**Hand-over: arm for a robot rental firm**

I visited a firm that rents robot cells to small factories by the week. They want a seven-axis collaborative arm for 5 kg, gripper included, to stand on pedestals they already own. Units travel in vans, get knocked and come back scuffed. They expect to take 200 a year.

- **Reach:** at least 850 mm from shoulder to tool face, and at most 1,500 mm above the pedestal when straight up. The elbow must swing round a fixture while the tool stays still.
- **Motion:** ±160° where the arm rolls, ±90° where it bends, 80°/s or more. They run two shifts, so full load at full stretch counts as continuous.
- **Mass:** 60 kg at most with everything that bolts to the pedestal.
- **Pedestal:** a 300 mm square flange, to be covered. M10 bolts come up on a 220 mm square and stand 8 mm proud. Foot and plug stay within a 400 mm square.
- **Cabinet:** stays as it is. A nine-pole M30 connector brings 48 V (15 A, 25 A peak), battery-backed 24 V (3 A), CAN and two 24 V stop channels (3 A and 0.1 A). A release button can feed both channels from the battery.
- **Tools:** ISO 9409-1-50-4-M6, with 24 V at 1 A and RS-485 on a four-pole M8 socket.
- **Safety:** ISO 10218-1 and ISO/TS 15066. Without power, each joint holds 1.5 times its load. A pinned person can be freed with the mains off.
- **Surroundings:** indoors, 5 to 40 °C, packing dust, damp cloths. No cables along the outside. The supply cable gets tripped over: 300 N.
- **Repair:** a joint out and back in half a day, with taught points within 2 mm and no recalibration. Scuffs must come off in the firm's own workshop.
- **Cost:** about €15,000 to build.

We have a general machine shop with sheet metal, welding, printing, painting and electronics assembly. Outside suppliers cover castings, forgings, mouldings, gears, motors, bearings and plating.

**Design reasoning**

## Keeping the tool still while the elbow swings

The elbow can swing cleanly about the line from shoulder to wrist if the neighbouring axes cross. That decides how the links meet.

| Layout | At 5 kg and this reach | Result |
|---|---|---|
| Links stepped sideways | Two 160 mm barrels side by side offset the arm by about 160 mm. The load then adds 5 × 9.81 × 0.16 = 8 N m of twist, and the axes miss each other | Rejected |
| Forked links | The fork spans a drive about 128 mm long. Its second bearing must line up with the reducer's own rollers | Rejected |
| Half-links meeting on the centre line | Axes cross at shoulder, elbow and wrist; one side of each link is open for screws and wiring | Chosen |

The shoulder stands 340 mm above the plate. Then come 400 mm to the elbow, 360 mm to the wrist and 215 mm to the tool face: 975 mm of reach.

## Seven drives from four sizes

At full stretch the payload puts 5 × 9.81 × 0.975 = 48 N m on the shoulder. The arm's own weight adds an estimated 91 N m.

A planetary gear with 3 arcminutes of backlash would let the tool drop 0.85 mm. I use hollow strain wave units of 100:1, whose crossed rollers carry the next link. Each has a frameless motor behind it. With 65% efficiency assumed, the motor gives its torque × 65 at the joint.

| Axis | Needed, N m | Gear rated | Motor gives | Joint rated / peak | Brake holds |
|---|---|---|---|---|---|
| 1 base roll | no gravity load | 178 | 156 | 156 / 337 | 320 |
| 2 shoulder | 139 | 178 | 156 | 156 / 337 | 320 |
| 3 upper arm roll | 56 | 67 | 91 | 67 / 157 | 120 |
| 4 elbow | 56 | 67 | 91 | 67 / 157 | 120 |
| 5 forearm roll | 14 | 40 | 49 | 40 / 82 | 50 |
| 6 wrist | 14 | 24 | 32 | 24 / 54 | 50 |
| 7 tool roll | tool's offset only | 24 | 32 | 24 / 54 | 50 |

The next smaller gear fails at the shoulder (67 against 139 N m) and at the elbow (40 against 56). The rental firm needs four sizes of spare drive for seven joints.

At 90°/s the shoulder motor turns at 1,500 rpm. Its back-EMF is about 2.4/11.1 × 157 = 34 V, below the 48 V supply.

## Stopping, and letting go

Every joint has a spring-applied brake. All of them are rated to slip below their gear's peak torque, to spare the teeth in a hard stop. The smallest gear has the least margin, 50 against 54 N m, so its brake's real slip torque is to be tested. The coils draw 2 × 9/24 + 5 × 6/24 = 2.0 A, which the 3 A stop channel can feed. The second channel holds on a second switch under each coil.

To free someone with the mains off, the release button raises both channels from the battery. The board shorts the motor before the brake lifts, so the joint yields slowly.

Torque sensors in seven joints would strain the cost aim. Contact force is estimated from motor current and from the difference between two encoder rings, one on the motor and one on the output. A ring 0.01 mm off centre reads 0.01/14.5 = 0.69 mrad wrong at a single head, so two heads face each other and their mean is used.

## Shells for vans and scuffs

Steel shells would be about three times as heavy at equal wall, so the links are aluminium. Milling the shoulder link from solid would start from a block of about 19 kg. Die casting needs thirteen tools; at an assumed €25,000 each, that adds 13 × 25,000/200 = €1,625 per arm in the first year. Sand casting round a core suits 200 a year. It asks for 4 mm walls (3.5 mm in the covers) and machining stock where parts fit.

Paint chips and has to be redone. Bare polished metal can be buffed again in the rental firm's workshop.

The covers carry load. Their seams are screwed up dry and backed by dowels. Solid rails beside the throats of three links keep the arm standing while a cover is off.

## Wires through turning joints

Slip rings for 15 A and a bus in six joints would cost too much and wear. Instead, two power wires and two leads, 7.8 mm across as a bundle, run through an 11.3 mm bore in each of the first six joints. Beyond it they lie in a coil 32 mm across between bundle centres. At a roll joint the coil has 2.5 turns, so half a turn of travel changes it to 2 or 3 turns. The plugs pass the tube one at a time.

The same 62 mm drive board serves all seven joints. An aluminium bridge leads its heat into the drive housing.

## Pieces and processes

| Pieces | Material | Process | What it asks |
|---|---|---|---|
| Base, six links, six covers | A356 | Sand cast, milled, polished; warning painted inside the links | Cored rooms, stock on fits |
| Drive housings, roll hubs, encoder hubs, tool flange | 7075-T6 | Turned; drilled where needed | Round forms, seats in line |
| Rotor shafts | 42CrMo4 | Turned, milled, ground | Ground journal and tip |
| Tube collars, head band | 6061-T6 | Turned, then slit or notched | Short cuts after turning |
| Heat bridges | 6061-T6 | Milled | Two set-ups |
| Cable tubes | 304 | Sawn, notched | Stock tube |
| Mounting plate | 304 | Laser, drilled, tapped | Stock thickness |
| Connector panel | 5052-H32 | Laser | Flat |
| Seam rings | Felt | Laser | No tool |
| Boards | FR4 | Etched, placed, reflowed | One drive board for all joints |

Reducers, motors, brakes, bearings, encoders and connectors are bought. The reducers are ordered with two dowel slots in the flange, and with a dowel hole and a slot in the output.

## Assembly, and putting a joint back

Each drive is built and run in on the bench, then slid into its link as a unit. The base gets its drive and panel first and is then bolted to the plate. Links and drives follow up to the tool flange. Wires are clipped and covers closed last.

Two dowels at each seat clock each drive to the links on both sides. Play in the base joint moves the tool most. With one dowel at each seat, the centring play would let the parts turn about it as well: (0.1 + 0.02)/66 + (0.06 + 0.02)/36 + (0.1 + 0.02)/54 = 6.3 mrad, or 6.1 mm at full reach. The second dowel on the far side leaves 0.02/66 + 0.02/34 + 0.02/54 = 1.3 mrad, or 1.2 mm, and under 0.1 mm sideways. On the reducer's output it stands 30° off straight across, so that no hub or link goes on it half a turn out; its 36 mm then count as 34. At the other seats the dowels stand straight across, and there screws that find no thread show a drive or link that is half a turn out.

A pitch joint's board is reached under its cover. A roll joint's board comes out with its drive.

## Check against the brief

| Target | Verdict |
|---|---|
| 5 kg, continuous | Torque not shown, heat in the closed joints to be tested: the shoulder uses 139 of 156 N m with the load's centre at the tool face. Each 100 mm beyond it adds 4.9 N m, and a gripper puts it beyond. At 100 mm only 8% is left, on an estimated weight and an assumed efficiency. Both must be measured before release; if the torque then falls short, the shoulder needs a stronger motor |
| Reach 850 mm; height 1,500 mm | Met: 975 mm; 1,331 mm with the plate |
| Elbow swings, tool still | Met: the axes cross |
| Travel ±160° / ±90° | Met: ±180°, and ±105° at the least pitch joint, of which the stops must leave ±160° and ±90° |
| 80°/s | To be tested; 90°/s planned at the slowest joints |
| 60 kg | Met by estimate: 52 kg. The budget was 34 + 13.4 = 47.4 kg, so the arm is about 5 kg over it |
| Pedestal; 400 mm square | Met: the 330 mm plate covers the 300 mm flange, and its four M10 threads on a 220 mm square are 10 mm deep for bolts 8 mm proud; the plug ends 177 mm from the axis, of 200 |
| Cabinet | Connector, 24 V and first stop channel met: one M30, 1.8 of 3 A, and 2.3 of 3 A with cold coils. The second channel's 0.1 A leaves 14 mA for each drive board, whose draw has to be worked out. The 48 V current with all joints moving under load is to be tested |
| Tool face and socket | Met in size: four M6 on a 50 mm circle, 63 mm rim, 31.5 mm recess; four-pole M8 with 24 V at 1 A and RS-485. The socket's place is missed, as told under the cables |
| Hold 1.5 times the load | Met: 2.1 at the elbow |
| Freeing a person; ISO 10218-1, ISO/TS 15066 | To be tested |
| 5 to 40 °C, dust, damp cloth | To be tested. Felt closes six joints and the reducer's own seal the seventh, but the cover seams are dry and no IP number is claimed |
| No outside cables | Missed at the last joint: the tool's socket is on the wrist head, so the gripper's lead runs outside and must follow the flange's ±180°. Met from foot to wrist. The socket must move to a taller tool flange, fed through the last joint's hollow shaft; the height, its load on the wrist and room in the wrist head for the lead's coil have to be worked out |
| 300 N on the cable | To be tested; about 44 MPa in the panel for a straight pull |
| Half-day repair, 2 mm | Half a day is to be tested. 2 mm is met when the same drive goes back: two dowels at each seat leave 1.3 mm of play, where one would leave about 6 mm. With a spare drive it is to be tested. Every drive's zero is set in one bench jig, dowelled like the links but without their play, stored on the drive's board and marked on its housing for the next board. The jig and the difference between two drives' encoders may add 0.5 mm at most, which makes 1.3 + 0.5 = 1.8 mm |
| Scuffs | To be tested on the polished castings, as are knocks in the van. Paint on the plate and anodising on panel and tool flange would not buff out, so panel and flange are bare aluminium and the plate is bare stainless steel, which costs more than painted mild steel |
| €15,000 | Not costed: prices for the bought units, castings and our own hours have to be added up before release. Sand casting, one drive board, four drive sizes and no torque sensors serve it |

Three weak spots remain:

- There are no hard stops; the controller alone limits travel and protects the coils. Each joint must get a fixed stop with a buffer, soft enough to keep the gear below its peak torque in a hit at full speed. The buffer and the controller's margin before it must leave ±160° at the roll joints and ±90° at the pitch joints. The stop's place in each joint and the buffer's stroke have to be worked out.
- Force sensing is indirect. Contact forces must be measured against the limits of ISO/TS 15066 before release; if they exceed them, the joints need torque sensors after all.
- The arm must not run with a cover off. I estimate 64 MPa in the upper arm's throat then, against about 60 MPa in fatigue. A crack would take far more load cycles than a repair does, so the throat can stay as it is. Each link has DO NOT RUN WITHOUT COVER painted in red on its inside wall, where it shows once the cover is off.

The model that follows still lacks two changes, and both hold up release: the fixed stops and the tool socket's move.

design.py (build123d, millimetres) builds the pieces and their assembly, and ends with product, the parts list, where each made piece names the folder of its shop programs. Its other words: bodies: what moves as one, the first standing still; joins: how the copies of a body hold; joints: a tree, each at 0 in the pose drawn; couples: gears, screws, belts and cables; cables: drawn only; order: each copy with the way it comes from, and how far; show: about six seconds of the product at work; stands: false if it is held, hung or bolted down; mounted: what a wall, door or bench holds; yearly: how many are made in a year; spec: the ratings, loads, sizes and flows of such a product; drives: what moves each axis; tools: tool points with their payload; unit: two parts of one bought reducer or screw. Part 1 of 3:

FILE: design.py
import functools
import math
from collections import defaultdict, namedtuple

from build123d import *


# ---- Axes
SHOULDER_Z, UPPER_ARM, FOREARM, HAND = 340, 400, 360, 215
BASE_SEAM, UPPER_SEAM, FORE_SEAM = 143, 215, 200  # roll seams: above the plate, the shoulder and the elbow
SEAM = 1  # gap between two links
TOOL_H = 17
POSE = (62, 36, 0, -66, 84, -100, 0)  # from the arm straight up
TRAVEL = (180, 105, 180, 115, 180, 110, 180)  # each way from the arm straight up
SPEED = (90, 90, 120, 120, 150, 150, 180)  # degrees a second
RATIO, EFFICIENCY, PEAK_AMPS, PAYLOAD = 100, 0.65, 24, 5  # of every gear; the boards' limit; kg

# ---- Screws and fits
# All cap screws are grade 12.9 and set with medium thread locker. Only those inside a drive have it listed as a join
PITCH = {2: 0.4, 2.5: 0.45, 3: 0.5, 4: 0.7, 5: 0.8, 6: 1, 10: 1.5}
CLEAR = {2: 2.4, 2.5: 2.9, 3: 3.4, 4: 4.5, 5: 5.5, 6: 6.6, 10: 11}
HEAD_D = {2: 3.8, 2.5: 4.5, 3: 5.5, 4: 7, 5: 8.5, 6: 10, 10: 16}  # ISO 4762
KEY = {2: 1.5, 2.5: 2, 3: 2.5, 4: 3, 5: 4, 6: 5, 10: 8}
SINK = {2: 4.2, 3: 6.4, 4: 8, 5: 9.5, 6: 11, 10: 18}  # counterbores
FINE_CLEAR, FINE_SINK = 3.2, 5.8  # for an M3 under a thin wall: the fine hole of ISO 273 keeps the head clear of a narrow counterbore
LEAD_IN, PLAY, PILOT_PLAY, BOND = 0.5, 0.04, 0.1, 0.06  # chamfers; on the diameter of a spigot, of a pilot in a link, of a bonded seat
TIGHT, SLIP, RUBBER_FIT = 0.02, 0.02, 0.45  # a dowel's hole is so much under or over its size; rubber is so much over its hole

# ---- Joint drives: hollow strain wave unit, frameless motor, brake, two encoders and a board on one axis
# Gear: the reducer's flange and body; its depth behind the flange and its output face before it; its hollow input shaft; the threads of output and input; N m.
Gear = namedtuple("Gear", "od flange pcd m body depth face length bore shaft out_d out_pcd out_n out_m in_d in_pcd in_m rated peak grams")
Motor = namedtuple("Motor", "od stack length gap_d bore rim slots poles torque amps grams")
# Tail: what stands behind the motor, in two sizes: bearing, the waves of its washer, shaft end, brake, and the screws of the heat bridge.
Tail = namedtuple("Tail", "name bearing journal race width inner_d waves flats boss boss_h brake brake_d brake_h brake_pcd brake_screw torque watts brake_grams bridge_screw")
# Drive: all three, with the pilot and flange of its link, the web on its output, the lengths of its screws, and the hub that it has on a roll axis.
Drive = namedtuple("Drive", "size gear motor tail pilot web out_screw short_screw long_screw rotor_screw link_flange hub_d hub_pcd hub_m opening", defaults=[None] * 4)
LARGE = Tail(name="large", bearing=6805, journal=25, race=37, width=7, inner_d=28.8, waves=4, flats=23.6, boss=42, boss_h=4,
             brake="large", brake_d=71, brake_h=19, brake_pcd=62, brake_screw=16, torque=3.2, watts=9, brake_grams=320, bridge_screw=30)
MEDIUM = LARGE._replace(brake="medium", torque=1.2, watts=6)  # the same frame with lighter springs: every brake slips under its gear's peak torque
SMALL = Tail(name="small", bearing=6803, journal=17, race=26, width=5, inner_d=19.9, waves=3, flats=16, boss=31, boss_h=2,
             brake="small", brake_d=54, brake_h=13, brake_pcd=47, brake_screw=14, torque=0.5, watts=6, brake_grams=120, bridge_screw=25)
SIZE_32 = Drive(32, Gear(od=147, flange=11, pcd=132, m=5, body=115, depth=32.5, face=25, length=65.5, bore=36, shaft=44,
                         out_d=97, out_pcd=72, out_n=12, out_m=5, in_d=54, in_pcd=45, in_m=4, rated=178, peak=433, grams=(3060, 900, 400)),  # the high-torque type
                Motor(od=100, stack=15, length=27, gap_d=75, bore=62, rim=2.5, slots=24, poles=28, torque=2.4, amps=11.1, grams=(255, 255, 177)), LARGE,
                pilot=121, web=9, out_screw=16, short_screw=16, long_screw=30, rotor_screw=16, link_flange=12, hub_d=121, hub_pcd=108, hub_m=6, opening=88)
SIZE_25 = Drive(25, Gear(od=115, flange=9, pcd=102, m=4, body=90, depth=27.5, face=21, length=55.5, bore=29, shaft=35,
                         out_d=76, out_pcd=57, out_n=12, out_m=4, in_d=42, in_pcd=35.5, in_m=3, rated=67, peak=157, grams=(1428, 420, 200)),
                Motor(od=85, stack=13, length=24, gap_d=63, bore=51, rim=2.2, slots=18, poles=20, torque=1.4, amps=9.2, grams=(164, 172, 120)), MEDIUM,
                pilot=94, web=7, out_screw=12, short_screw=16, long_screw=25, rotor_screw=16, link_flange=9, hub_d=93, hub_pcd=82, hub_m=5, opening=68)
SIZE_20 = Drive(20, Gear(od=95, flange=8, pcd=84, m=3, body=74, depth=25.5, face=19, length=51.5, bore=21, shaft=26,
                         out_d=62, out_pcd=46, out_n=8, out_m=4, in_d=34, in_pcd=27.5, in_m=3, rated=40, peak=82, grams=(938, 276, 120)),
                Motor(od=70, stack=10, length=20, gap_d=51, bore=40, rim=2, slots=18, poles=20, torque=0.75, amps=7.2, grams=(89, 106, 72)), SMALL,
                pilot=78, web=7, out_screw=12, short_screw=12, long_screw=25, rotor_screw=12, link_flange=10, hub_d=77, hub_pcd=67, hub_m=4, opening=56)
SIZE_17 = Drive(17, Gear(od=84, flange=7, pcd=74, m=3, body=64, depth=28.5, face=20, length=56.5, bore=19, shaft=24,
                         out_d=54, out_pcd=40, out_n=12, out_m=3, in_d=32, in_pcd=25.5, in_m=3, rated=24, peak=54, grams=(680, 200, 120)),
                Motor(od=60, stack=10, length=19, gap_d=43, bore=33, rim=1.8, slots=18, poles=20, torque=0.5, amps=5.5, grams=(68, 72, 54)), SMALL,
                pilot=68, web=6, out_screw=10, short_screw=12, long_screw=20, rotor_screw=12, link_flange=7)
DRIVES = (SIZE_32, SIZE_32, SIZE_25, SIZE_25, SIZE_20, SIZE_17, SIZE_17)
HOUSING_FLANGE, HOUSING_WALL, HOUSING_BACK = 7.5, 2.5, 5.5
SEAT = HOUSING_FLANGE - SEAM / 2  # the reducer's flange seats this far past the seam
FLANGE_ANGLES = tuple(range(15, 360, 30))
SHORT_ANGLES = FLANGE_ANGLES[1::4]  # three screws hold the drive together,
LONG_ANGLES = tuple(a for a in FLANGE_ANGLES if a not in SHORT_ANGLES)  # nine go on into the link
ROTOR_ANGLES, BRAKE_ANGLES, POST_ANGLES = tuple(range(0, 360, 60)), (90, 210, 330), (0, 120, 240)
FRONT_ANGLES, BACK_ANGLES, HUB_DOWEL_ANGLES = (0, 42, -42), (138, -138), (90, -90)  # a roll hub's screws, and its dowels to the link
DOWEL_ANGLES = (180, 30)  # the dowels of every output: not straight across, so that nothing goes on half a turn out
LIGHTENING = {32: (48, 10), 25: (39, 8)}  # circle and size of the holes between the screws of the larger rotor shafts
LIGHTENING_ANGLES = tuple(a + 30 for a in ROTOR_ANGLES)
INPUT_THREAD, AIR_GAP, WINDING_GAP, O_RING = 4.5, 0.6, 1.5, 1.5
GLAND_W, GLAND_DEPTH, GLAND_LEAD, GLAND_ANGLE = 1.2, 2.3, 1, 20  # the O-ring's recess, and the lead-in at its mouth; the ring goes in greased
NOTCH_ANGLE, NOTCH_W, NOTCH_DEPTH, LEAD_BLOCK = 30, 10, 9.5, 2.5  # the way out for the motor's leads, whose block clocks the stator in it
BRAKE_DISC, BRAKE_GAP, ARMATURE, BRAKE_THREAD, BRAKE_SINK = 2.5, 0.15, 2, 4.5, 5.8
WAVE_H, WAVE_T, WAVE_W = 1.4, 0.3, 2.1  # the rear bearing's spring washer as fitted; free, it is 3.2 high
SHAFT_BORE, SHAFT_TIP = 14, 15.875  # the motor hub sits on the shaft's tip
SET_M, SET_L, SET_POINT, SET_HOLE = 2.5, 5, 0.25, 1.5  # its set screw's cone seats in a hole there, and so clocks it
RING_D, RING_BORE, RING_H, RING_STOP = 29, 24, 2.5, 26  # both encoder rings, and the shoulder that each lies against
THIN_BORE, THIN_PITCH, THIN_D, THIN_W, THIN_SHOULDER = 15, 18, 21, 4, 0.8  # bearing 6702, bonded to the motor hub and the output hub with retaining compound
MOTOR_HUB_Z, MOTOR_RING_Z, OUTPUT_RING_Z, OUTPUT_HUB_END, RING_CLEAR = 0.5, 5, 9.5, 12.8, 0.5  # behind the brake
# Two read heads face each other across the rings. A ring that runs off centre adds at one what it takes at the other, so their mean is the true angle.
READ_ANGLES, HEAD_PCD, HEAD_SPREAD = (0, 180), 46, 15
HEAD_ANGLES = tuple(a + way * HEAD_SPREAD for a in READ_ANGLES for way in (1, -1))  # their screws
READ_W, READ_SEAT, READ_H, READ_NOSE, READ_NOSE_W, READ_GAP = 19, 5, 12, 19.5, 9, 0.4  # each is set to its gap with a shim
POST_PCD, POST_H, POST_AF, POST_STUD, POST_M = 46, 14, 5, 4, 2.5  # a standoff's stud ends inside the brake's coil body, short of the armature
TUBE_D, TUBE_WALL = 12.7, 0.7  # the plugs pass the tube one by one: power, 11 over its corners, then the flat ones of bus and stop, 10 and 8.5
HUB_RIM, HUB_NECK, NECK_D, JAW_H, SLIT = 4, {"large": 14, "small": 9}, 26, 4.5, 0.5  # the collar's neck is slit,
PINCH_M, PINCH_L, PINCH_X, PINCH_SEAT, PINCH_THREAD, PINCH_NOTCH = 2, 10, 8.6, 6, 8, 4.763  # and a screw draws it shut on the tube
TUBE_PIN, TUBE_PIN_L = 2.5, 6  # a pin in the collar stands in a notch of the tube's end, and so clocks the output's ring
BOARD_D, BOARD_HOLE, BOARD_T = 62, 14, 1.6
BRIDGE_ANGLE, BRIDGE_W, BRIDGE_T, BRIDGE_GAP, BRIDGE_THREAD = -85, 20, 6, 0.5, 4.5  # the heat bridge, under the board's transistors
PAD_IN, PAD_OUT, PAD_T, PAD_FITTED = 15.5, 27.5, 1, 0.8  # its gap pad
# The board's sockets as (radius, angle, the way that the mouth looks); thermistor, brake and encoder lie under it.
SOCKETS = {"power in": (18.5, 33, 33), "motor": (18.5, -33, -33), "power out": (23, 142, 142), "bus in": (25.2, 68.5, 60), "stop in": (24.4, 98.5, 60),
           "thermistor": (24.5, -24.5, -33), "brake": (24.5, -40.5, -33), "encoder": (25, 92, 182)}
WIRE_D, WIRE_PITCH = 2.6, 6  # a power wire of 1.5 mm2
LEAD_D, CORE_D, CORE_HOLE, CORE_PCD = 3.6, 1, 0.85, 34  # a lead: up to four cores of 0.25 mm2 in a jacket 0.6 thick; the circle of their pads
CORE_ANGLES = {"stop": (101, 109, 117), "bus": (131, 139, 147, 155)}
Strand = namedtuple("Strand", "name d finish pcd angle")  # what runs from joint to joint, and its place in the bundle
TRUNK = (Strand("plus", WIRE_D, "red rubber", 5, 148), Strand("minus", WIRE_D, "black rubber", 5, -148), Strand("bus", LEAD_D, "grey rubber", 4.2, 62), Strand("stop", LEAD_D, "yellow rubber", 4.2, -62))
BUNDLE_ANGLE, SQUEEZE, GROMMET_H = 140, 0.3, 4  # the bundle is 7.8 across; a clamp's holes are so much under its wires
COIL_R, COIL_RISE, COIL_PITCH, ROLL_TURNS, PITCH_TURNS = 16, 18, 8, 2.5, 1.75  # the wires' slack behind each joint
CLIP_D, CLIP_W, CLIP_T, CLIP_REACH, CLIP_M, CLIP_LUG, CLIP_THREAD, CLIP_TILT = 7.5, 10, 1.2, 10.5, 4, 7, 13, 40
# Dowels are pressed into hubs, links and the tool flange on the bench, over an anvil. In a reducer's output they are a slip fit, so its rollers never bear the press.
DOWEL_D, DOWEL_L, DOWEL_IN, SLOT_PLAY = 4, 10, 5.5, 2  # of two dowels, one stands in a slot
PIN_D, PIN_L, PIN_DEPTH, PIN_ANGLES = 3, 16, 5, (0, 180)  # the dowels through a housing's flange, which clock it to its reducer and its link
PIN_SLOT = 1  # the reducers are ordered with a radial slot for each, so much longer than wide: their body centres them, and the dowels only clock them
SEAT_SLOT = 0.4  # the same for the second dowel in a link, where the pilot bore is near

# ---- Links
# A row is a section: its inner end x, z; its outer end x, z; half its width; where it is widest, from the inner end; how flat its inner side is.
# x runs along the pitch axis from the seam, z along the roll axis.
SHOULDER_ROWS = (
    (-4, 80, -4, -80, 80, 0.5, 1), (1, 80, 22, -81, 80, 0.5, 1), (4, 81, 49, -78, 80, 0.5, 1), (5, 82, 77, -66, 79, 0.48, 1),
    (6, 84, 101, -43, 78, 0.46, 1), (6, 86, 117, -11, 77, 0.44, 1.05), (5, 88, 120, 24, 76, 0.42, 1.1), (2, 92, 111, 58, 75, 0.4, 1.3),
    (-9, 101, 93, 88, 75, 0.38, 1.45), (-30, 117, 83, 114, 77, 0.38, 1.5), (-55, 134, 80, 136, 79, 0.43, 1.25), (-76, 149, 80, 154, 80, 0.49, 1.04),
    (-80, 170, 80, 175, 80, 0.5, 1), (-80, 201, 80, 201, 80, 0.5, 1))
UPPER_ROOT_ROWS = (
    (-4, 80, -4, -80, 80, 0.5, 1), (1, 80, 23, -81, 80, 0.5, 1), (4, 81, 51, -79, 80, 0.5, 1), (5, 82, 80, -67, 79, 0.48, 1),
    (6, 84, 104, -43, 78, 0.46, 1), (6, 86, 120, -10, 77, 0.44, 1.05), (5, 88, 123, 26, 76, 0.42, 1.1), (2, 92, 117, 61, 75, 0.4, 1.3),
    (-9, 100, 101, 91, 74, 0.37, 1.6), (-30, 112, 88, 116, 77, 0.35, 1.8), (-56, 126, 82, 138, 80, 0.41, 1.45), (-79, 139, 80, 159, 80, 0.49, 1.02),
    (-80, 174, 80, 185, 80, 0.5, 1), (-80, 219, 80, 219, 80, 0.5, 1))
UPPER_TOP_ROWS = (
    (-4, 70, -4, -70, 70, 0.5, 1), (1, 70, 22, -70, 70, 0.5, 1), (4, 71, 49, -66, 70, 0.5, 1), (5, 72, 77, -55, 70, 0.48, 1),
    (6, 74, 100, -36, 70, 0.46, 1), (6, 76, 116, -8, 70, 0.44, 1.05), (5, 79, 119, 23, 70, 0.42, 1.1), (2, 84, 110, 53, 69, 0.4, 1.3),
    (-9, 93, 97, 82, 72, 0.38, 1.45), (-30, 109, 85, 108, 75, 0.38, 1.5), (-55, 128, 81, 130, 78, 0.43, 1.25), (-76, 145, 80, 149, 80, 0.49, 1.04),
    (-80, 165, 80, 168, 80, 0.5, 1), (-80, 189, 80, 189, 80, 0.5, 1))
FORE_ROOT_ROWS = (
    (-4, 70, -4, -70, 70, 0.5, 1), (1, 70, 22, -71, 70, 0.5, 1), (4, 71, 49, -70, 70, 0.5, 1), (5, 72, 77, -61, 69, 0.48, 1),
    (6, 73, 101, -41, 68, 0.46, 1), (6, 75, 116, -12, 66, 0.44, 1.05), (5, 77, 117, 18, 64, 0.42, 1.1), (3, 81, 103, 47, 62, 0.4, 1.25),
    (-5, 89, 82, 75, 59, 0.37, 1.5), (-21, 102, 67, 102, 58, 0.35, 1.65), (-41, 116, 61, 124, 60, 0.41, 1.4), (-59, 127, 60, 144, 60, 0.49, 1.02),
    (-60, 160, 60, 170, 60, 0.5, 1), (-60, 204, 60, 204, 60, 0.5, 1))
FORE_TOP_ROWS = (
    (-4, 56, -4, -56, 56, 0.5, 1), (1, 56, 20, -57, 56, 0.5, 1), (4, 57, 45, -55, 56, 0.5, 1), (5, 58, 70, -48, 56, 0.48, 1),
    (6, 59, 91, -31, 56, 0.46, 1), (6, 61, 105, -6, 56, 0.44, 1.05), (5, 63, 106, 20, 55, 0.42, 1.1), (3, 68, 93, 45, 54, 0.4, 1.25),
    (-5, 78, 76, 69, 54, 0.37, 1.5), (-21, 92, 66, 91, 56, 0.35, 1.65), (-41, 101, 61, 109, 59, 0.41, 1.4), (-58, 111, 60, 125, 60, 0.49, 1.03),
    (-60, 136, 60, 143, 60, 0.5, 1), (-60, 164, 60, 164, 60, 0.5, 1))
HEAD_ROWS = (
    (-4, 56, -4, -56, 56, 0.5, 1), (1, 56, 20, -57, 56, 0.5, 1), (4, 57, 44, -55, 56, 0.5, 1), (5, 58, 68, -47, 56, 0.48, 1),
    (6, 59, 88, -30, 55, 0.46, 1), (6, 61, 101, -6, 55, 0.44, 1.05), (5, 63, 102, 19, 54, 0.42, 1.1), (3, 66, 90, 43, 53, 0.4, 1.25),
    (-4, 72, 73, 66, 52, 0.37, 1.5), (-18, 79, 60, 87, 51, 0.35, 1.65), (-35, 86, 53, 105, 50, 0.41, 1.4), (-49, 94, 50, 123, 50, 0.49, 1.02),
    (-48, 132, 48, 145, 48, 0.5, 1), (-45, 175, 45, 175, 45, 0.5, 1))
AROUND, ALONG = 24, 39  # points on half a section; sections in a link
WALL, COVER_WALL, COLLAR_WALL, STOCK = 4, 3.5, 5, 2  # cast walls; machining stock
# The castings are A356, which the foundry delivers in T6. Their inside corners are drawn sharp, where the pattern maker waxes in R 3
# Each link has DO NOT RUN WITHOUT COVER painted in red on its inside wall. It is not drawn
CAST_GAP, CUT_GAP = 3, 2  # between a drive and a cast face, or a machined one
CROWN = 0.04  # the scoops draw from the sand by it
# Each link has a cover, beyond x = split and up to z = cover_end, with pairs of screws and dowels at (y, z). The cover carries load:
# its seam is screwed up dry (M4 to 3.5 N m, M3 to 1.5), and a pair of dowels before the throat and another behind it back the friction. The split
# A link on a roll hub has a solid rail so wide along each side of its throat; the roots of upper arm and forearm have a cheek so thick behind each corner of the opening
# Two links have a fine ring line round their sleeve, so far under the roll seam.
Link = namedtuple("Link", "rows length split cover_end pitch roll m screws dowels clip rail cheek line", defaults=[None] * 3)
SHOULDER = Link(SHOULDER_ROWS, SHOULDER_Z - BASE_SEAM, 25, 148, SIZE_32, SIZE_32, 4, ((68, 0), (62, 100), (66, 140)), ((63, 38), (67, 120)), (-49, 108), rail=24)
UPPER_ROOT = Link(UPPER_ROOT_ROWS, UPPER_SEAM, 41, 148, SIZE_32, SIZE_25, 4, ((66, 0), (63, 64), (58, 136)), ((67, 17), (61, 116)), (-54, 32), cheek=14, line=42)
UPPER_TOP = Link(UPPER_TOP_ROWS, UPPER_ARM - UPPER_SEAM, 24, 143, SIZE_25, SIZE_25, 4, ((57, 0), (58, 96), (66, 135)), ((52, 32), (66, 115)), (-45, 100), rail=24)
FORE_ROOT = Link(FORE_ROOT_ROWS, FORE_SEAM, 35, 139, SIZE_25, SIZE_20, 4, ((56, 0), (50, 58), (37, 114)), ((57, 17), (46, 92)), (-44, 30), cheek=10, line=37)
FORE_TOP = Link(FORE_TOP_ROWS, FOREARM - FORE_SEAM, 20, 121, SIZE_17, SIZE_20, 3, ((45, 0), (44, 78), (49, 114)), ((40, 24), (46, 96)), (-32, 80), rail=16)
WRIST_HEAD = Link(HEAD_ROWS, HAND - TOOL_H - SIZE_17.gear.face - SEAT, 33, 112, SIZE_17, SIZE_17, 3, ((45, 0), (42, 46), (37, 84)), ((44, 65),), (-36, 26))
LINKS = {"Shoulder": SHOULDER, "Upper arm root": UPPER_ROOT, "Upper arm top": UPPER_TOP, "Forearm root": FORE_ROOT, "Forearm top": FORE_TOP, "Wrist head": WRIST_HEAD}
ON_HUB = (SHOULDER, UPPER_TOP, FORE_TOP)  # these stand on a roll hub and carry a pitch drive; the others hang on a pitch drive and carry a roll drive
# Silicone beds the panel and fills the gap at a cover's end, and is kept off the covers' seams. It is not drawn
COVER_GAP, HUB_RECESS = 0.2, 3
COVER_DOWEL, COVER_DOWEL_L, DOWEL_DEPTH = 6, 12, 6.5  # half of each lies in the cover; the lightly loaded wrist head has one pair
CORNER_R, CHEEK_L, CHEEK_RAMP = 8, 30, 24  # where a cheek stands, the opening's corner is round; the cheek runs out along the link
COVER_SCREW = {4: 14, 3: 12}  # half of each lies in the cover
RELIEF_W, LIP = {4: 6.35, 3: 4.763}, 1.5  # a notch takes off the thin lip where a counterbore runs out
BACK_SCREW = {6: 35, 5: 35, 4: 30}  # through the bosses under the scoop
VENT_D, VENT_DROP, BREATHER_H = 6, 26, 2
LINE_W, LINE_DEPTH = 0.8, 0.6

# ---- Base, plate and tool end
PLATE_W, PLATE_R = 330, 16
PLATE_T, PLATE_BREAK = 15.88, 0.5  # stock plate; the chamfer on its edges and open holes
PLATE_HOLES = ((-100, -72, 8.5), (100, -72, 8.5), (122, 140, 12))  # spare holes, which carry nothing
ANCHOR_PITCH, ANCHOR_THREAD = 220, 10  # the plate is a pedestal's top: four M10 come up into it through the pedestal's flange
BASE_PROFILE = ((118, 5), (110, 16), (98, 36), (89, 63), (83, 100), (80, BASE_SEAM + STOCK))
BOLT_PCD, BOLT_M, BOLT_ANGLES = 195, 10, (30, 150, 210, 330)  # all go down into the steel plate
BASE_WALL, FOOT_H, FOOT_BORE = 4, 12, 164
BASE_DOWEL, BASE_DOWEL_DEPTH, BASE_DOWEL_ANGLES = 8, 7, (45, 135)
BOX_FRONT, BOX_H, BOX_BLEND, BOX_SIDE = 128, 128, 6, ((68, 0), (58, 14), (51.5, 40), (48, 80), (46, 122))
PANEL_W, PANEL_H, PANEL_T, PANEL_Z, PANEL_INSET, WINDOW_W, WINDOW_H = 84, 108, 3.04, 66, 7, 54, 86
SOCKET_Z, SOCKET_M = 80, 30
EARTH_X, EARTH_Z, EARTH_DEPTH, EARTH_POST, EARTH_SEAT, EARTH_THREAD = 17, 33, 22, (11, 16), 12.7, 10  # a post behind the panel
LUG_W, LUG_T, LUG_L, LUG_TUBE = 8, 1.6, 14, 4.2
TOOL_D, TOOL_PCD, TOOL_M, TOOL_RECESS, TOOL_RECESS_H, TOOL_PIN = 63, 50, 6, 31.5, 6, 6  # ISO 9409-1-50-4-M6
TOOL_NECK, TOOL_RIM, TOOL_THREAD, TOOL_ANGLES = 58, 8, 9, (45, 135, 225, 315)
TOOL_SOCKET_M, TOOL_SOCKET_DEPTH = 8, 7  # IEC 61076-2-104
TOOL_SOCKET_D, TOOL_SOCKET_H, TOOL_SOCKET_BODY, TOOL_SOCKET_PITCH, TOOL_SOCKET_L = 13, 3, 10, 0.75, 12
TOOL_SOCKET_X, TOOL_SOCKET_Z, TOOL_SOCKET_SINK, TOOL_SOCKET_BOSS, TOOL_SOCKET_THREAD = 61, 82, 14, 20, 8  # it is sunk in the wrist head's cover, clear of any tool
TOOL_BOARD_W, TOOL_BOARD_H, TOOL_BOARD_Y, TOOL_BOARD_Z, TOOL_BOARD_LUG, TOOL_BOARD_THREAD = 50, 30, 9, 45, 6, 5.3  # its board lies on two lugs under that cover
TOOL_BOARD_HOLES, TOOL_BOARD_SOCKETS = ((-21, -6), (21, -6)), {"bus": (-8, 11), "tool": (12, 11)}  # both mouths look to the tool end
TOOL_SCREW_ANGLES = tuple(a for a in FLANGE_ANGLES if a not in TOOL_ANGLES)
BAND_NOTCHES, BAND_NOTCH_W, BAND_NOTCH_DEPTH, BAND_NOTCH_ANGLE = 8, 4.763, 3, 0
BAND_D, FELT_W, FELT_T, FELT_INSET = 90, 4.5, 1.5, 0.5

UP, DOWN = (Align.CENTER, Align.CENTER, Align.MIN), (Align.CENTER, Align.CENTER, Align.MAX)
OVER = Rot(180, 0, 0)
ALONG_X, ALONG_Y = Rot(0, 90, 0), Rot(-90, 0, 0)


# ---- Helpers
def ring_of(pcd, angles, z=0):
    """Points on a bolt circle."""
    return [(pcd / 2 * math.cos(math.radians(a)), pcd / 2 * math.sin(math.radians(a)), z) for a in angles]


def out_angles(gear):
    return tuple(FLANGE_ANGLES[0] + k * 360 / gear.out_n for k in range(gear.out_n))


def turned(profile):
    """A closed profile of (radius, z), revolved about z."""
    with BuildPart(mode=Mode.PRIVATE) as part:
        with BuildSketch(Plane.XZ):
            Polygon(*profile, align=None)
        revolve(axis=Axis.Z)
    return part.part


def tube_of(outer, inner, low, high):
    return turned([(inner / 2, low), (outer / 2, low), (outer / 2, high), (inner / 2, high)])


def female(m, spots, depth):
    """Tapped holes of a bought unit, from each spot along z."""
    return [{"male": False, "d": m, "pitch": PITCH[m], "from": list(p), "to": [p[0], p[1], p[2] + depth]} for p in spots]


def clocking(d, pcd, angles, play=SLOT_PLAY):
    """Slip fits for two dowels on a circle: a hole, and a radial slot that takes up the error in their distance."""
    with BuildSketch(mode=Mode.PRIVATE) as pair:
        with Locations(*ring_of(pcd, angles[:1])):
            Circle((d + SLIP) / 2)
        with PolarLocations(pcd / 2, 1, angles[1]):
            SlotCenterToCenter(play, d + SLIP)
    return pair.sketch


Levels = namedtuple("Levels", "input stack_top stack_end rotor_end wall back brake_back board tube_end")


def levels(drive):
    """Heights in a drive, from the seat of the reducer's flange; the output looks up."""
    gear, motor = drive.gear, drive.motor
    winding = (motor.length - motor.stack) / 2
    top = -gear.depth - 2 - winding
    wall = top - motor.stack - winding - WINDING_GAP
    brake_back = wall - HOUSING_BACK - drive.tail.brake_h
    return Levels(gear.face + 1 - gear.length, top, top - motor.stack, top - motor.stack - 2, wall, wall - HOUSING_BACK, brake_back, brake_back - POST_H, brake_back - OUTPUT_RING_Z - RING_H)


def torques(drive):
    """Rated and peak torque at the joint: the lesser of what the gear bears and what the motor gives through it."""
    gear, motor = drive.gear, drive.motor
    steady = motor.torque * RATIO * EFFICIENCY
    return min(gear.rated, round(steady)), min(gear.peak, round(steady * PEAK_AMPS / motor.amps))


# ---- Standard parts
@functools.cache
def make_cap_screw(m, length):
    with BuildPart() as screw:
        Cylinder(HEAD_D[m] / 2, m, align=UP)
        Cylinder(m / 2, length, align=DOWN)
        ends = screw.edges().group_by(Axis.Z)
        chamfer(ends[0] + ends[-1], m / 10)
        with BuildSketch(Plane.XY.offset(m)):
            RegularPolygon(KEY[m] / 2, 6, major_radius=False)
        extrude(amount=-0.55 * m, mode=Mode.SUBTRACT)
    return screw.part


def make_set_screw():
    with BuildPart() as screw:
        Cylinder(SET_M / 2, SET_L, align=DOWN)
        chamfer(screw.edges().group_by(Axis.Z)[0], (SET_M - SET_POINT) / 2)
        with BuildSketch():
            RegularPolygon(0.65, 6, major_radius=False)
        extrude(amount=-1.5, mode=Mode.SUBTRACT)
    return screw.part


@functools.cache
def make_dowel(d, length):
    with BuildPart() as dowel:
        Cylinder(d / 2, length, align=UP)
        chamfer(dowel.edges().filter_by(GeomType.CIRCLE), d / 10)
    return dowel.part


def make_o_ring(drive):
    with BuildPart() as ring:
        Torus((drive.gear.body + O_RING) / 2, O_RING / 2)
    return ring.part


def make_bearing_inner(tail):
    return tube_of(tail.inner_d, tail.journal, 0, tail.width)


def make_bearing_outer(tail):
    return tube_of(tail.race, tail.inner_d + 0.2, 0, tail.width)


def make_thin_inner():
    return tube_of(THIN_PITCH - 0.1, THIN_BORE, 0, THIN_W)


def make_thin_outer():
    return tube_of(THIN_D, THIN_PITCH + 0.1, 0, THIN_W)


def make_wire_clip():
    """A P-clip round y, with its screw at +x. It is smaller than the bundle, and grips it."""
    loop = CLIP_D / 2 + CLIP_T
    with BuildPart() as clip:
        with BuildSketch(Plane.XZ):
            Rectangle(CLIP_REACH + CLIP_W / 2, 2 * CLIP_T, align=(Align.MIN, Align.MIN))
            with Locations((0, loop)):
                Circle(loop)
                Circle(CLIP_D / 2, mode=Mode.SUBTRACT)
        extrude(amount=CLIP_W / 2, both=True)
        fillet(clip.edges().filter_by(Axis.Z).group_by(Axis.X)[-1], 4)
        with Locations((CLIP_REACH, 0, 0)):
            Hole(CLEAR[CLIP_M] / 2)
    return clip.part


def make_wave_washer(tail):
    """A split ring that clings in the rear bearing's seat. It presses on the outer ring, which slides there: the reducer alone locates the rotor."""
    outer, wave = tail.race / 2, (WAVE_H - WAVE_T) / 2
    rims = [Edge.make_spline([ring_of(2 * r, [a], wave + wave * math.cos(math.radians(tail.waves * a)))[0] for a in range(5, 360, 5)]) for r in (outer - WAVE_W, outer)]
    with BuildPart() as washer:
        extrude(Face.make_surface_from_curves(*rims), amount=WAVE_T, dir=(0, 0, 1))
    return washer.part


def make_earth_lug():
    with BuildPart() as lug:
        with BuildSketch():
            Circle(LUG_W / 2)
            Rectangle(LUG_W / 2, LUG_W, align=(Align.MIN, Align.CENTER))
            Rectangle(LUG_L / 2 + 1, LUG_TUBE - 1, align=(Align.MIN, Align.CENTER))
            Circle(4.3 / 2, mode=Mode.SUBTRACT)
        extrude(amount=LUG_T)
        with BuildSketch(Plane.YZ.offset(LUG_L)):  # crimp barrel
            with Locations((0, LUG_TUBE / 2 + 0.1)):
                Circle(LUG_TUBE / 2)
                Circle(2.6 / 2, mode=Mode.SUBTRACT)
        extrude(amount=-LUG_L / 2)
    return lug.part


def make_breather():
    with BuildPart() as plug:
        Cylinder((VENT_D - BOND) / 2, BREATHER_H, align=DOWN)
    return plug.part


def make_standoff():
    with BuildPart() as post:
        with BuildSketch():
            RegularPolygon(POST_AF / 2, 6, major_radius=False, rotation=30)
        extrude(amount=POST_H)
        Cylinder(POST_M / 2, POST_STUD, align=DOWN)
        with Locations((0, 0, POST_H)):
            Hole(POST_M / 2, 5)
    return post.part


# ---- Bought units of a drive
def make_reducer_housing(drive):
    gear = drive.gear
    with BuildPart() as case:
        with Locations((0, 0, -gear.depth)):
            Cylinder(gear.body / 2, gear.depth + gear.face - 1, align=UP)
        chamfer(case.edges().filter_by(GeomType.CIRCLE), 0.8)
        Cylinder(gear.od / 2, gear.flange, align=UP)
        with Locations(*ring_of(gear.pcd, FLANGE_ANGLES, gear.flange)):
            Hole(gear.m / 2 + 0.25, gear.flange)
        with BuildSketch():
            with PolarLocations(gear.pcd / 2, 2, PIN_ANGLES[0]):
                SlotCenterToCenter(PIN_SLOT, PIN_D + PLAY)
        extrude(amount=gear.flange, mode=Mode.SUBTRACT)
        with Locations((0, 0, 2)):  # the output turns in here, on its crossed rollers
            Cylinder(gear.out_d / 2 + 0.45, gear.face, align=UP, mode=Mode.SUBTRACT)
        Hole(gear.shaft / 2 + 0.45)
    return case.part


def make_reducer_output(drive):
    gear = drive.gear
    with BuildPart() as disc:
        with Locations((0, 0, 2.3)):
            Cylinder(gear.out_d / 2, gear.face - 2.3, align=UP)
        chamfer(disc.edges().filter_by(GeomType.CIRCLE), LEAD_IN)
        with Locations(*ring_of(gear.out_pcd, out_angles(gear), gear.face)):
            Hole(gear.out_m / 2, 1.5 * gear.out_m)
        extrude(Pos(0, 0, gear.face) * clocking(DOWEL_D, gear.out_pcd, DOWEL_ANGLES), amount=-DOWEL_IN, mode=Mode.SUBTRACT)
        with Locations((0, 0, gear.face)):  # the recess that centres the collar
            Hole(gear.shaft / 2 + 2.5, 1)
        Hole(gear.shaft / 2 + 0.45)
    return disc.part


def make_reducer_input(drive):
    gear, low = drive.gear, levels(drive).input
    with BuildPart() as shaft:
        with Locations((0, 0, low)):
            Cylinder(gear.shaft / 2, gear.length, align=UP)
            Cylinder(gear.in_d / 2, -gear.depth - 0.4 - low, align=UP)
        with Locations(*ring_of(gear.in_pcd, ROTOR_ANGLES, low)):
            Cylinder(gear.in_m / 2, INPUT_THREAD, align=UP, mode=Mode.SUBTRACT)
        Hole(gear.bore / 2)
    return shaft.part


def make_stator_core(drive):
    motor, at = drive.motor, levels(drive)
    with BuildPart() as stack:
        add(tube_of(motor.od, motor.gap_d, at.stack_end, at.stack_top))
        with Locations((0, 0, at.stack_end)):
            with PolarLocations(motor.gap_d / 2, motor.slots):
                Box(2.4, 1.2, motor.stack, align=UP, mode=Mode.SUBTRACT)  # slot mouths between the teeth
    return stack.part


def make_stator_winding(drive):
    motor, at = drive.motor, levels(drive)
    tall, outer, inner = (motor.length - motor.stack) / 2, motor.od / 2 - motor.rim, motor.gap_d / 2 + 1.3
    with BuildPart() as winding:
        for z, way in ((at.stack_top, 1), (at.stack_end, -1)):
            add(turned([(inner, z), (outer, z), (outer, z + way * (tall - 1.5)), (outer - 1.5, z + way * tall), (inner + 1.5, z + way * tall), (inner, z + way * (tall - 1.5))]))
            with Locations((0, 0, z + way * tall)):
                with PolarLocations((outer + inner) / 2, motor.slots):
                    Box(outer - inner + 2, 1, tall * 1.5, mode=Mode.SUBTRACT)  # between the coils
        with Locations(Rot(0, 0, NOTCH_ANGLE) * Pos(notch_radius(drive), 0, at.stack_end - tall)):  # where the leads leave
            Box(3, NOTCH_W - 1, LEAD_BLOCK, align=DOWN)
    return winding.part


def make_motor_rotor(drive):
    motor, at = drive.motor, levels(drive)
    outer = motor.gap_d / 2 - AIR_GAP
    with BuildPart() as rotor:
        add(tube_of(2 * outer, motor.bore, at.rotor_end, at.stack_top + 2))
        with Locations((0, 0, at.rotor_end)):
            with PolarLocations(outer, motor.poles):
                Box(outer - motor.bore / 2, 0.5, motor.stack + 4, align=UP, mode=Mode.SUBTRACT)  # between the magnets
    return rotor.part


def brake_seat(tail):
    """Where the heads of the brake's screws bear, from its mounting face."""
    return tail.brake_screw - BRAKE_THREAD


def make_brake(tail):
    """Counter plate, armature and coil body, with the springs inside; the mounting face lies on z = 0."""
    with BuildPart() as brake:
        add(turned([(tail.boss / 2, 0), (tail.brake_d / 2, 0), (tail.brake_d / 2, tail.boss_h + 0.5), (tail.boss / 2, tail.boss_h + 0.5)]))
        low = tail.boss_h + 0.5 + BRAKE_DISC + 2 * BRAKE_GAP
        add(tube_of(tail.brake_d - 1, tail.journal + 6, low, low + ARMATURE))
        add(tube_of(tail.brake_d, tail.journal + 4, low + ARMATURE, tail.brake_h))
        with Locations(*ring_of(tail.brake_pcd, [-a for a in BRAKE_ANGLES])):  # spacer sleeves
            Cylinder(3.2, low, align=UP)
        with Locations(*ring_of(tail.brake_pcd, [-a for a in BRAKE_ANGLES], tail.brake_h)):
            CounterBoreHole(CLEAR[3] / 2, BRAKE_SINK / 2, tail.brake_h - brake_seat(tail))
        with Locations(*ring_of(POST_PCD, POST_ANGLES, tail.brake_h)):
            Hole(POST_M / 2, POST_STUD + 0.6)
        with Locations(*ring_of(HEAD_PCD, HEAD_ANGLES, tail.brake_h)):
            Hole(1, 4)
    return brake.part


def flatted_bore(tail):
    with BuildSketch(mode=Mode.PRIVATE) as bore:
        Circle(tail.journal / 2 + BOND / 2)
        Rectangle(2 * tail.journal, tail.flats + BOND, mode=Mode.INTERSECT)
    return bore.sketch


def make_brake_disc(tail):
    with BuildPart() as disc:
        with BuildSketch(Plane.XY.offset(tail.boss_h + 0.5 + BRAKE_GAP)):
            Circle(tail.brake_pcd / 2 - 5.5)
            add(flatted_bore(tail), mode=Mode.SUBTRACT)
        extrude(amount=BRAKE_DISC)
    return disc.part


def make_encoder_ring():
    return tube_of(RING_D, RING_BORE, 0, RING_H)


def make_read_head():
    """A nose with a sensor for each ring, on a foot that is notched for a standoff."""
    with BuildPart() as head:
        Box(HEAD_PCD, READ_W, READ_SEAT, align=(Align.MIN, Align.CENTER, Align.MIN))
        Box(READ_NOSE, READ_NOSE_W, READ_H, align=(Align.MIN, Align.CENTER, Align.MIN))
        add(tube_of(HEAD_PCD + 7, RING_D + 2 * READ_GAP, 0, READ_H), mode=Mode.INTERSECT)
        with BuildSketch():
            SlotCenterPoint((POST_PCD / 2 + POST_AF, 0), (POST_PCD / 2, 0), POST_AF + 1.6)
        extrude(amount=READ_SEAT, mode=Mode.SUBTRACT)
        with Locations(*ring_of(HEAD_PCD, (HEAD_SPREAD, -HEAD_SPREAD))):
            Hole(CLEAR[2] / 2)
    return head.part


def make_gap_pad():
    """It is drawn free: the board squeezes it by a fifth."""
    with BuildPart() as pad:
        with Locations(((PAD_IN + PAD_OUT) / 2, 0)):
            Box(PAD_OUT - PAD_IN, BRIDGE_W, PAD_T, align=UP)
    return pad.part


def make_tool_socket():
    """Four poles; its flange lies on z = 0, with its thread below."""
    with BuildPart() as socket:
        Cylinder(TOOL_SOCKET_D / 2, TOOL_SOCKET_H, align=UP)
        Cylinder(TOOL_SOCKET_BODY / 2, TOOL_SOCKET_L, align=DOWN)
        ends = socket.edges().group_by(Axis.Z)
        chamfer(ends[0] + ends[-1], LEAD_IN)
        add(tube_of(TOOL_SOCKET_M, 5.4, TOOL_SOCKET_H - TOOL_SOCKET_DEPTH, TOOL_SOCKET_H), mode=Mode.SUBTRACT)
        with Locations(*ring_of(3.5, TOOL_ANGLES, TOOL_SOCKET_H)):
            Hole(0.5, TOOL_SOCKET_DEPTH)
    return socket.part


def make_tube_plug():
    """Shuts the last cable tube, which carries no wires; its head lies below z = 0."""
    stem = (TUBE_D + RUBBER_FIT) / 2 - TUBE_WALL
    return turned([(0, -1), (TUBE_D / 2, -1), (TUBE_D / 2, 0), (stem, 0), (stem, GROMMET_H - 1), (stem - LEAD_IN, GROMMET_H), (0, GROMMET_H)])


# Guard ring and clamps are slit, and go round the wires once their plugs are through. The slits are not drawn
def make_guard_ring():
    """Lines the mouth of a cable tube, where the wires turn freely; its head lies below z = 0."""
    stem, head, bore = (TUBE_D + RUBBER_FIT) / 2 - TUBE_WALL, TUBE_D / 2, TUBE_D / 2 - TUBE_WALL - 1
    return turned([(head, -1), (head, 0), (stem, 0), (stem, GROMMET_H - 1), (stem - LEAD_IN, GROMMET_H), (bore, GROMMET_H), (bore, -0.3), (bore + 0.7, -1)])


def bundle_spots():
    return [ring_of(wire.pcd, [BUNDLE_ANGLE + wire.angle])[0] for wire in TRUNK]


def make_cable_clamp():
    """Snaps into the board's hole, which presses it shut on the wires and jackets, so that no twist or pull reaches their pads. Its nose leads them into the tube."""
    r, barb, nose = (BOARD_HOLE + RUBBER_FIT) / 2, 0.5, TUBE_D / 2 - TUBE_WALL - 0.6
    with BuildPart() as clamp:
        add(turned([(0, -GROMMET_H), (nose - barb, -GROMMET_H), (nose, -barb), (r - barb, -barb), (r + barb, 0), (r, 0), (r, BOARD_T), (r + 0.8, BOARD_T), (r + 0.8, BOARD_T + 0.8), (r - 2, 2 * BOARD_T), (0, 2 * BOARD_T)]))
        Hole(WIRE_D / 2)
        for wire, spot in zip(TRUNK, bundle_spots()):
            with Locations(spot):
                Hole((wire.d - SQUEEZE) / 2)
    return clamp.part


# ---- Made pieces of a drive
# With the collar's screw and the motor hub's loose, the cable tube draws out at the rear with both hubs and rings, and the brake is free to come off.
# Pin and cone put both rings back as they were: the output's ring tells the motor's turn, and the motor's ring the zero within it.
def motor_hub_profile():
    """Outside and inside of the hub that carries the motor's encoder ring and bearing 6702, as (radius, z behind the brake), each from the board's end."""
    seat, race, end, c = (RING_BORE - PLAY) / 2, (THIN_D + SLIP) / 2, MOTOR_RING_Z + THIN_W, 0.3
    relief, floor = THIN_D / 2 - THIN_SHOULDER, MOTOR_RING_Z - RING_CLEAR
    outside = [(seat - c, end), (seat, end - c), (seat, MOTOR_RING_Z), (RING_STOP / 2, MOTOR_RING_Z), (RING_STOP / 2, MOTOR_HUB_Z)]
    return outside, [(race + c, end), (race, end - c), (race, MOTOR_RING_Z), (relief, MOTOR_RING_Z), (relief, floor), (SHAFT_TIP / 2, floor), (SHAFT_TIP / 2, MOTOR_HUB_Z)]


def motor_hub_screw():
    return (MOTOR_HUB_Z + MOTOR_RING_Z) / 2


def make_motor_hub():
    outside, inside = motor_hub_profile()
    with BuildPart() as hub:
        add(turned(outside + inside[::-1]))
        with Locations(Pos(0, 0, motor_hub_screw()) * ALONG_X):
            Cylinder(SET_M / 2, RING_STOP, align=UP, mode=Mode.SUBTRACT)
    return hub.part


def output_hub_profile():
    """Outside and inside of the hub on the cable tube's end, each from the brake's end. Its journal and its ring's seat are turned together."""
    nose, shoulder, seat, bore, stop, c = (THIN_BORE - PLAY) / 2, THIN_BORE / 2 + THIN_SHOULDER, (RING_BORE - PLAY) / 2, (TUBE_D + BOND) / 2, OUTPUT_RING_Z + RING_H, 0.3
    outside = [(nose - c, MOTOR_RING_Z), (nose, MOTOR_RING_Z + c), (nose, MOTOR_RING_Z + THIN_W), (shoulder, MOTOR_RING_Z + THIN_W), (shoulder, OUTPUT_RING_Z),
               (seat - c, OUTPUT_RING_Z), (seat, OUTPUT_RING_Z + c), (seat, stop), (RING_STOP / 2, stop), (RING_STOP / 2, OUTPUT_HUB_END)]
    return outside, [(bore + c, MOTOR_RING_Z), (bore, MOTOR_RING_Z + c), (bore, stop), (TUBE_D / 2 - TUBE_WALL, stop), (TUBE_D / 2 - TUBE_WALL, OUTPUT_HUB_END)]


def make_output_hub():
    outside, inside = output_hub_profile()
    return turned(outside + inside[::-1])


Bridge = namedtuple("Bridge", "inner outer shelf seat top holes")


def bridge_sizes(tail):
    """The heat bridge stands on the housing's back beside the brake, and reaches over it; x looks outward."""
    inner = tail.brake_d / 2 + BRIDGE_GAP
    return Bridge(inner, inner + BRIDGE_T, tail.brake_h + 2, tail.bridge_screw - BRIDGE_THREAD, tail.brake_h + POST_H - PAD_FITTED,
                  [(inner + BRIDGE_T / 2, way * BRIDGE_W / 5, 0) for way in (1, -1)])


def bridge_threads(tail):
    """Where the heat bridge's screws go into the housing."""
    return [tuple((OVER * Rot(0, 0, BRIDGE_ANGLE) * Pos(p)).position) for p in bridge_sizes(tail).holes]


def make_heat_bridge(tail):
    size = bridge_sizes(tail)
    with BuildPart() as bridge:
        with BuildSketch(Plane.XZ):
            Polygon((size.inner, 0), (size.outer + 1, 0), (size.outer + 1, size.seat), (PAD_OUT, size.seat), (PAD_OUT, size.top), (PAD_IN, size.top), (PAD_IN, size.shelf), (size.inner, size.shelf), align=None)
        extrude(amount=BRIDGE_W / 2, both=True)
        Cylinder(size.outer, size.top, align=UP, mode=Mode.INTERSECT)
        with Locations(*size.holes):
            Hole(CLEAR[3] / 2)
    return bridge.part


def journal_end(drive):
    return levels(drive).brake_back - MOTOR_HUB_Z


def housing_profile(drive):
    """Outside and inside of the drive housing as (radius, z), each from the reducer's end."""
    gear, motor, tail, at = drive.gear, drive.motor, drive.tail, levels(drive)
    pilot, barrel, boss, end = (drive.pilot - PILOT_PLAY) / 2, max(motor.od / 2 + HOUSING_WALL, bridge_sizes(tail).outer), (tail.boss - PLAY) / 2, at.back - tail.boss_h
    step, lip, c = -gear.depth - 3.5, at.wall - tail.width - WAVE_H, LEAD_IN
    outside = [(gear.od / 2, 0), (gear.od / 2, c - HOUSING_FLANGE), (gear.od / 2 - c, -HOUSING_FLANGE), (pilot, -HOUSING_FLANGE), (pilot, step + 1), (max(pilot - 1, barrel), step), (barrel, step),
               (barrel, at.back + c), (barrel - c, at.back), (boss, at.back), (boss, end + c), (boss - c, end)]
    body, stator, winding, race = gear.body / 2 + 0.01, (motor.od + BOND) / 2, motor.od / 2 - motor.rim + 1, tail.race / 2
    gland, flare = body + GLAND_W, GLAND_LEAD * math.tan(math.radians(GLAND_ANGLE))
    inside = [(gland + flare, 0), (gland, -GLAND_LEAD), (gland, -GLAND_DEPTH), (body + 0.3, -GLAND_DEPTH), (body, -GLAND_DEPTH - 0.3),
              (body, -gear.depth - 1), (stator + c, -gear.depth - 1), (stator, -gear.depth - 1 - c), (stator, at.stack_end),
              (winding, at.stack_end), (winding, at.wall), (race + c, at.wall), (race, at.wall - c), (race, lip), (race - 2.2, lip), (race - 2.2, end)]
    return [p for p, q in zip(outside, [None, *outside]) if p != q], inside


def notch_radius(drive):
    return drive.motor.od / 2 - NOTCH_DEPTH + NOTCH_W / 2


def make_drive_housing(drive):
    gear, at = drive.gear, levels(drive)
    outside, inside = housing_profile(drive)
    with BuildPart() as housing:
        add(turned(outside + inside[::-1]))
        with Locations(*ring_of(gear.pcd, LONG_ANGLES)):
            Hole(CLEAR[gear.m] / 2, HOUSING_FLANGE)
        with Locations(*ring_of(gear.pcd, SHORT_ANGLES)):
            Hole(gear.m / 2, HOUSING_FLANGE)
        with Locations(*ring_of(gear.pcd, PIN_ANGLES)):
            Hole((PIN_D - TIGHT) / 2, HOUSING_FLANGE)
        with Locations((0, 0, at.wall)):
            with Locations(*ring_of(drive.tail.brake_pcd, BRAKE_ANGLES), *bridge_threads(drive.tail)):
                Cylinder(1.5, HOUSING_BACK, align=DOWN, mode=Mode.SUBTRACT)
        with BuildSketch(Plane.XY.offset(at.back).rotated((0, 0, NOTCH_ANGLE))):
            with Locations((notch_radius(drive) + NOTCH_W, 0)):
                SlotCenterToCenter(2 * NOTCH_W, NOTCH_W)
        extrude(amount=HOUSING_BACK + WINDING_GAP, mode=Mode.SUBTRACT)
    return housing.part

def shaft_profile(drive):
    """Outside and inside of the rotor shaft as (radius, z), each from the reducer's end."""
    gear, motor, tail, at = drive.gear, drive.motor, drive.tail, levels(drive)
    spigot, seat, journal, c = (gear.bore - PLAY) / 2, (motor.bore - BOND) / 2, tail.journal / 2 + 0.003, 0.3
    nose, collar, shoulder, tip, end = at.input + 3, at.rotor_end - 1.5, journal_end(drive), (SHAFT_TIP - SLIP) / 2, at.brake_back - MOTOR_RING_Z + RING_CLEAR
    outside = [(spigot - c, nose), (spigot, nose - c), (spigot, at.input), (seat - c, at.input), (seat, at.input - c), (seat, at.rotor_end), (seat + 1.5, at.rotor_end), (seat + 1.5, collar),
               (journal + 1, collar), (journal + 1, at.wall), (journal, at.wall), (journal, shoulder + LEAD_IN), (journal - c / 2, shoulder), (tip, shoulder), (tip, end + c), (tip - c, end)]
    return outside, [(SHAFT_BORE / 2 + c, nose), (SHAFT_BORE / 2, nose - c), (SHAFT_BORE / 2, end + c), (SHAFT_BORE / 2 + c, end)]


def flats_start(drive):
    return levels(drive).back - drive.tail.boss_h


def rotor_screw_seat(drive):
    return levels(drive).input + INPUT_THREAD - 0.5 - drive.rotor_screw


def rotor_screw_hole(drive):
    """The hole and its counterbore. In the smallest shaft they lie close under the magnets' seat."""
    return (FINE_CLEAR, FINE_SINK) if drive is SIZE_17 else (CLEAR[drive.gear.in_m], SINK[drive.gear.in_m])


def make_rotor_shaft(drive):
    gear, tail, at = drive.gear, drive.tail, levels(drive)
    outside, inside = shaft_profile(drive)
    collar, (hole, sink) = at.rotor_end - 1.5, rotor_screw_hole(drive)
    with BuildPart() as shaft:
        add(turned(outside + inside[::-1]))
        with Locations(*[Pos(p) * OVER for p in ring_of(gear.in_pcd, ROTOR_ANGLES, collar)]):
            CounterBoreHole(hole / 2, sink / 2, rotor_screw_seat(drive) - collar, at.input - collar)
        if drive.size in LIGHTENING:
            pcd, d = LIGHTENING[drive.size]
            with Locations(*ring_of(pcd, LIGHTENING_ANGLES, at.input)):
                Hole(d / 2, at.input - collar)
        with Locations(*[(0, way * (tail.flats / 2 + 1), flats_start(drive)) for way in (1, -1)]):  # flats for the brake disc
            Box(tail.journal, 2, 2 * tail.brake_h, align=DOWN, mode=Mode.SUBTRACT)
        with Locations(Pos(0, 0, at.brake_back - motor_hub_screw()) * ALONG_X):
            Cylinder(SET_HOLE / 2, SHAFT_TIP, align=UP, mode=Mode.SUBTRACT)
    return shaft.part


def tube_span(drive):
    return levels(drive).tube_end, drive.gear.face + HUB_NECK[drive.tail.name]


def tube_notch(drive):
    """The middle of the round end of the tube's notch."""
    return collar_screw(drive) - LEAD_IN


def make_cable_tube(drive):
    low, high = tube_span(drive)
    with BuildPart() as tube:
        add(tube_of(TUBE_D, TUBE_D - 2 * TUBE_WALL, low, high))
        with BuildSketch(Plane.XZ):
            SlotCenterPoint((0, high), (0, tube_notch(drive)), TUBE_PIN + PLAY)
        extrude(amount=-TUBE_D, mode=Mode.SUBTRACT)
    return tube.part


def collar_profile(drive):
    """Outside and inside of the collar that carries the cable tube and centres what is bolted to the output, each from the reducer's end."""
    gear, top = drive.gear, tube_span(drive)[1]
    rim, neck, bore, z, c = gear.shaft / 2 + 2.5 - BOND / 2, NECK_D / 2, (TUBE_D + PLAY) / 2, gear.face, 0.3
    outside = [(rim - c, z - 1), (rim, z - 1 + c), (rim, z + HUB_RIM - LEAD_IN), (rim - LEAD_IN, z + HUB_RIM), (neck, z + HUB_RIM), (neck, top - c), (neck - c, top)]
    return outside, [(gear.shaft / 2 + 0.8, z - 1), (gear.shaft / 2 + 0.8, z + 1.8), (bore + c, z + 1.8), (bore, z + 1.8 + c), (bore, top)]


def collar_screw(drive):
    return tube_span(drive)[1] - JAW_H / 2


def make_tube_collar(drive):
    (outside, inside), z = collar_profile(drive), collar_screw(drive)
    with BuildPart() as collar:
        add(turned(outside + inside[::-1]))
        with Locations((0, 0, z - JAW_H / 2 - SLIT)):  # two slits free half of the neck as a jaw
            Box(NECK_D + 2, NECK_D, SLIT, align=(Align.CENTER, Align.MAX, Align.MIN), mode=Mode.SUBTRACT)
            Box(NECK_D, SLIT, 2 * JAW_H, align=(Align.MIN, Align.MAX, Align.MIN), mode=Mode.SUBTRACT)
        with BuildSketch(Plane.XZ.offset(-PINCH_SEAT)):  # the seat of the screw's head
            with Locations((PINCH_X - PINCH_NOTCH / 2, z - PINCH_NOTCH / 2)):
                RectangleRounded(NECK_D, NECK_D, PINCH_NOTCH / 2, align=Align.MIN)
        extrude(amount=-NECK_D / 2, mode=Mode.SUBTRACT)
        with Locations(Pos(PINCH_X, -NECK_D / 2, z) * ALONG_Y * OVER):
            CounterBoreHole(PINCH_M / 2, CLEAR[PINCH_M] / 2, NECK_D / 2 - PINCH_THREAD)
        with Locations(Pos(PINCH_X, 0, z) * ALONG_Y):
            Cylinder(CLEAR[PINCH_M] / 2, NECK_D / 2, align=UP, mode=Mode.SUBTRACT)
        with Locations(Pos(0, 0, z) * ALONG_Y):
            Cylinder((TUBE_PIN - TIGHT) / 2, NECK_D, align=UP, mode=Mode.SUBTRACT)
    return collar.part


def output_bore(drive):
    """The stepped bore of what is bolted to the output, as (radius, z) from the output face."""
    seat, through = drive.gear.shaft / 2 + 2.5, max(drive.gear.shaft / 2 - 1, NECK_D / 2 + 0.75)
    return [(seat + LEAD_IN, 0), (seat, LEAD_IN), (seat, HUB_RIM + 0.1), (through, HUB_RIM + 0.1)]


def hub_profile(drive):
    rim, inside = (drive.hub_d - PILOT_PLAY) / 2, output_bore(drive)
    return [(rim - LEAD_IN, 0), (rim, LEAD_IN), (rim, drive.web - LEAD_IN), (rim - LEAD_IN, drive.web)], inside + [(inside[-1][0], drive.web)]


def make_roll_hub(drive):
    gear = drive.gear
    outside, inside = hub_profile(drive)
    with BuildPart() as hub:
        add(turned(outside + inside[::-1]))
        with Locations(*ring_of(gear.out_pcd, out_angles(gear))):
            Hole(CLEAR[gear.out_m] / 2)
        with Locations(*ring_of(drive.hub_pcd, FRONT_ANGLES + BACK_ANGLES)):
            Hole(drive.hub_m / 2)
        with Locations(*ring_of(drive.hub_pcd, HUB_DOWEL_ANGLES), *ring_of(gear.out_pcd, DOWEL_ANGLES)):
            Hole((DOWEL_D - TIGHT) / 2)
    return hub.part


def socket_at(name):
    """A socket's place on the board, with x out of its mouth."""
    radius, angle, mouth = SOCKETS[name]
    return Rot(0, 0, angle) * Pos(radius, 0) * Rot(0, 0, mouth - angle)


def wire_pads():
    """Where the power wires to the next joint are soldered in."""
    return [(socket_at("power out") * Pos(0, way * WIRE_PITCH / 2)).position for way in (1, -1)]


def core_pads(lead):
    """Where the cores of a lead to the next joint are soldered in."""
    return ring_of(CORE_PCD, CORE_ANGLES[lead])


def make_drive_board():
    with BuildPart() as board:
        with BuildSketch():
            Circle(BOARD_D / 2)
            Circle(BOARD_HOLE / 2, mode=Mode.SUBTRACT)
            with Locations(*[p[:2] for p in ring_of(POST_PCD, POST_ANGLES)]):
                Circle(2.7 / 2, mode=Mode.SUBTRACT)
            with Locations(*wire_pads()):
                Circle(2.15 / 2, mode=Mode.SUBTRACT)
            with Locations(*[pad for lead in CORE_ANGLES for pad in core_pads(lead)]):
                Circle(CORE_HOLE / 2, mode=Mode.SUBTRACT)
        extrude(amount=BOARD_T)
    return board.part


def make_tool_board():
    with BuildPart() as board:
        with BuildSketch():
            Rectangle(TOOL_BOARD_W, TOOL_BOARD_H)
            with Locations(*TOOL_BOARD_HOLES):
                Circle(2.7 / 2, mode=Mode.SUBTRACT)
        extrude(amount=BOARD_T)
    return board.part


# ---- Links
def section_points(row):
    """Half a section, from its inner end over +y to its outer end: an ellipse whose inner side is pressed flat, with a slight crown."""
    ix, iz, ox, oz, half, mid, flat = row
    points = []
    for k in range(AROUND + 1):
        c, s = math.cos(math.pi * k / AROUND), math.sin(math.pi * k / AROUND)
        u = flat * c
        f = mid * (1 - u / (1 + u ** 4 * (1 - flat ** -4)) ** 0.25) if c > 0 else mid - (1 - mid) * c
        f += CROWN * (flat - 1) * s * max(c, 0)
        points.append(Vector(ix + (ox - ix) * f, half * s, iz + (oz - iz) * f))
    return points


def faired(rows, t):
    """The row at t, from 0 at the first to 1 at the last, on the fair curves that the rows steer."""
    rows = [[2 * a - b for a, b in zip(rows[0], rows[1])], *rows, [2 * a - b for a, b in zip(rows[-1], rows[-2])]]
    k = min(int(t * (len(rows) - 3)), len(rows) - 4)
    u = t * (len(rows) - 3) - k
    weights = ((1 - u) ** 3, 3 * u ** 3 - 6 * u * u + 4, -3 * u ** 3 + 3 * u * u + 3 * u + 1, u ** 3)
    return [sum(w * v for w, v in zip(weights, column)) / 6 for column in zip(*rows[k:k + 4])]


def net(rows, wall=0):
    """Points on a link's skin, or wall inside it, section by section."""
    out = []
    for i in range(ALONG + 1):
        before, ring, after = (section_points(faired(rows, min(max(i / ALONG + step, 0), 1))) for step in (-0.01, 0, 0.01))
        across = [Vector(0, 1, 0), *(b - a for a, b in zip(ring, ring[2:])), Vector(0, -1, 0)]
        along = [Vector(1, 0, 0) if i == 0 else Vector(0, 0, 1) if i == ALONG else b - a for a, b in zip(before, after)]
        out.append([p - u.cross(v).normalized() * wall for p, u, v in zip(ring, along, across)])
    return out
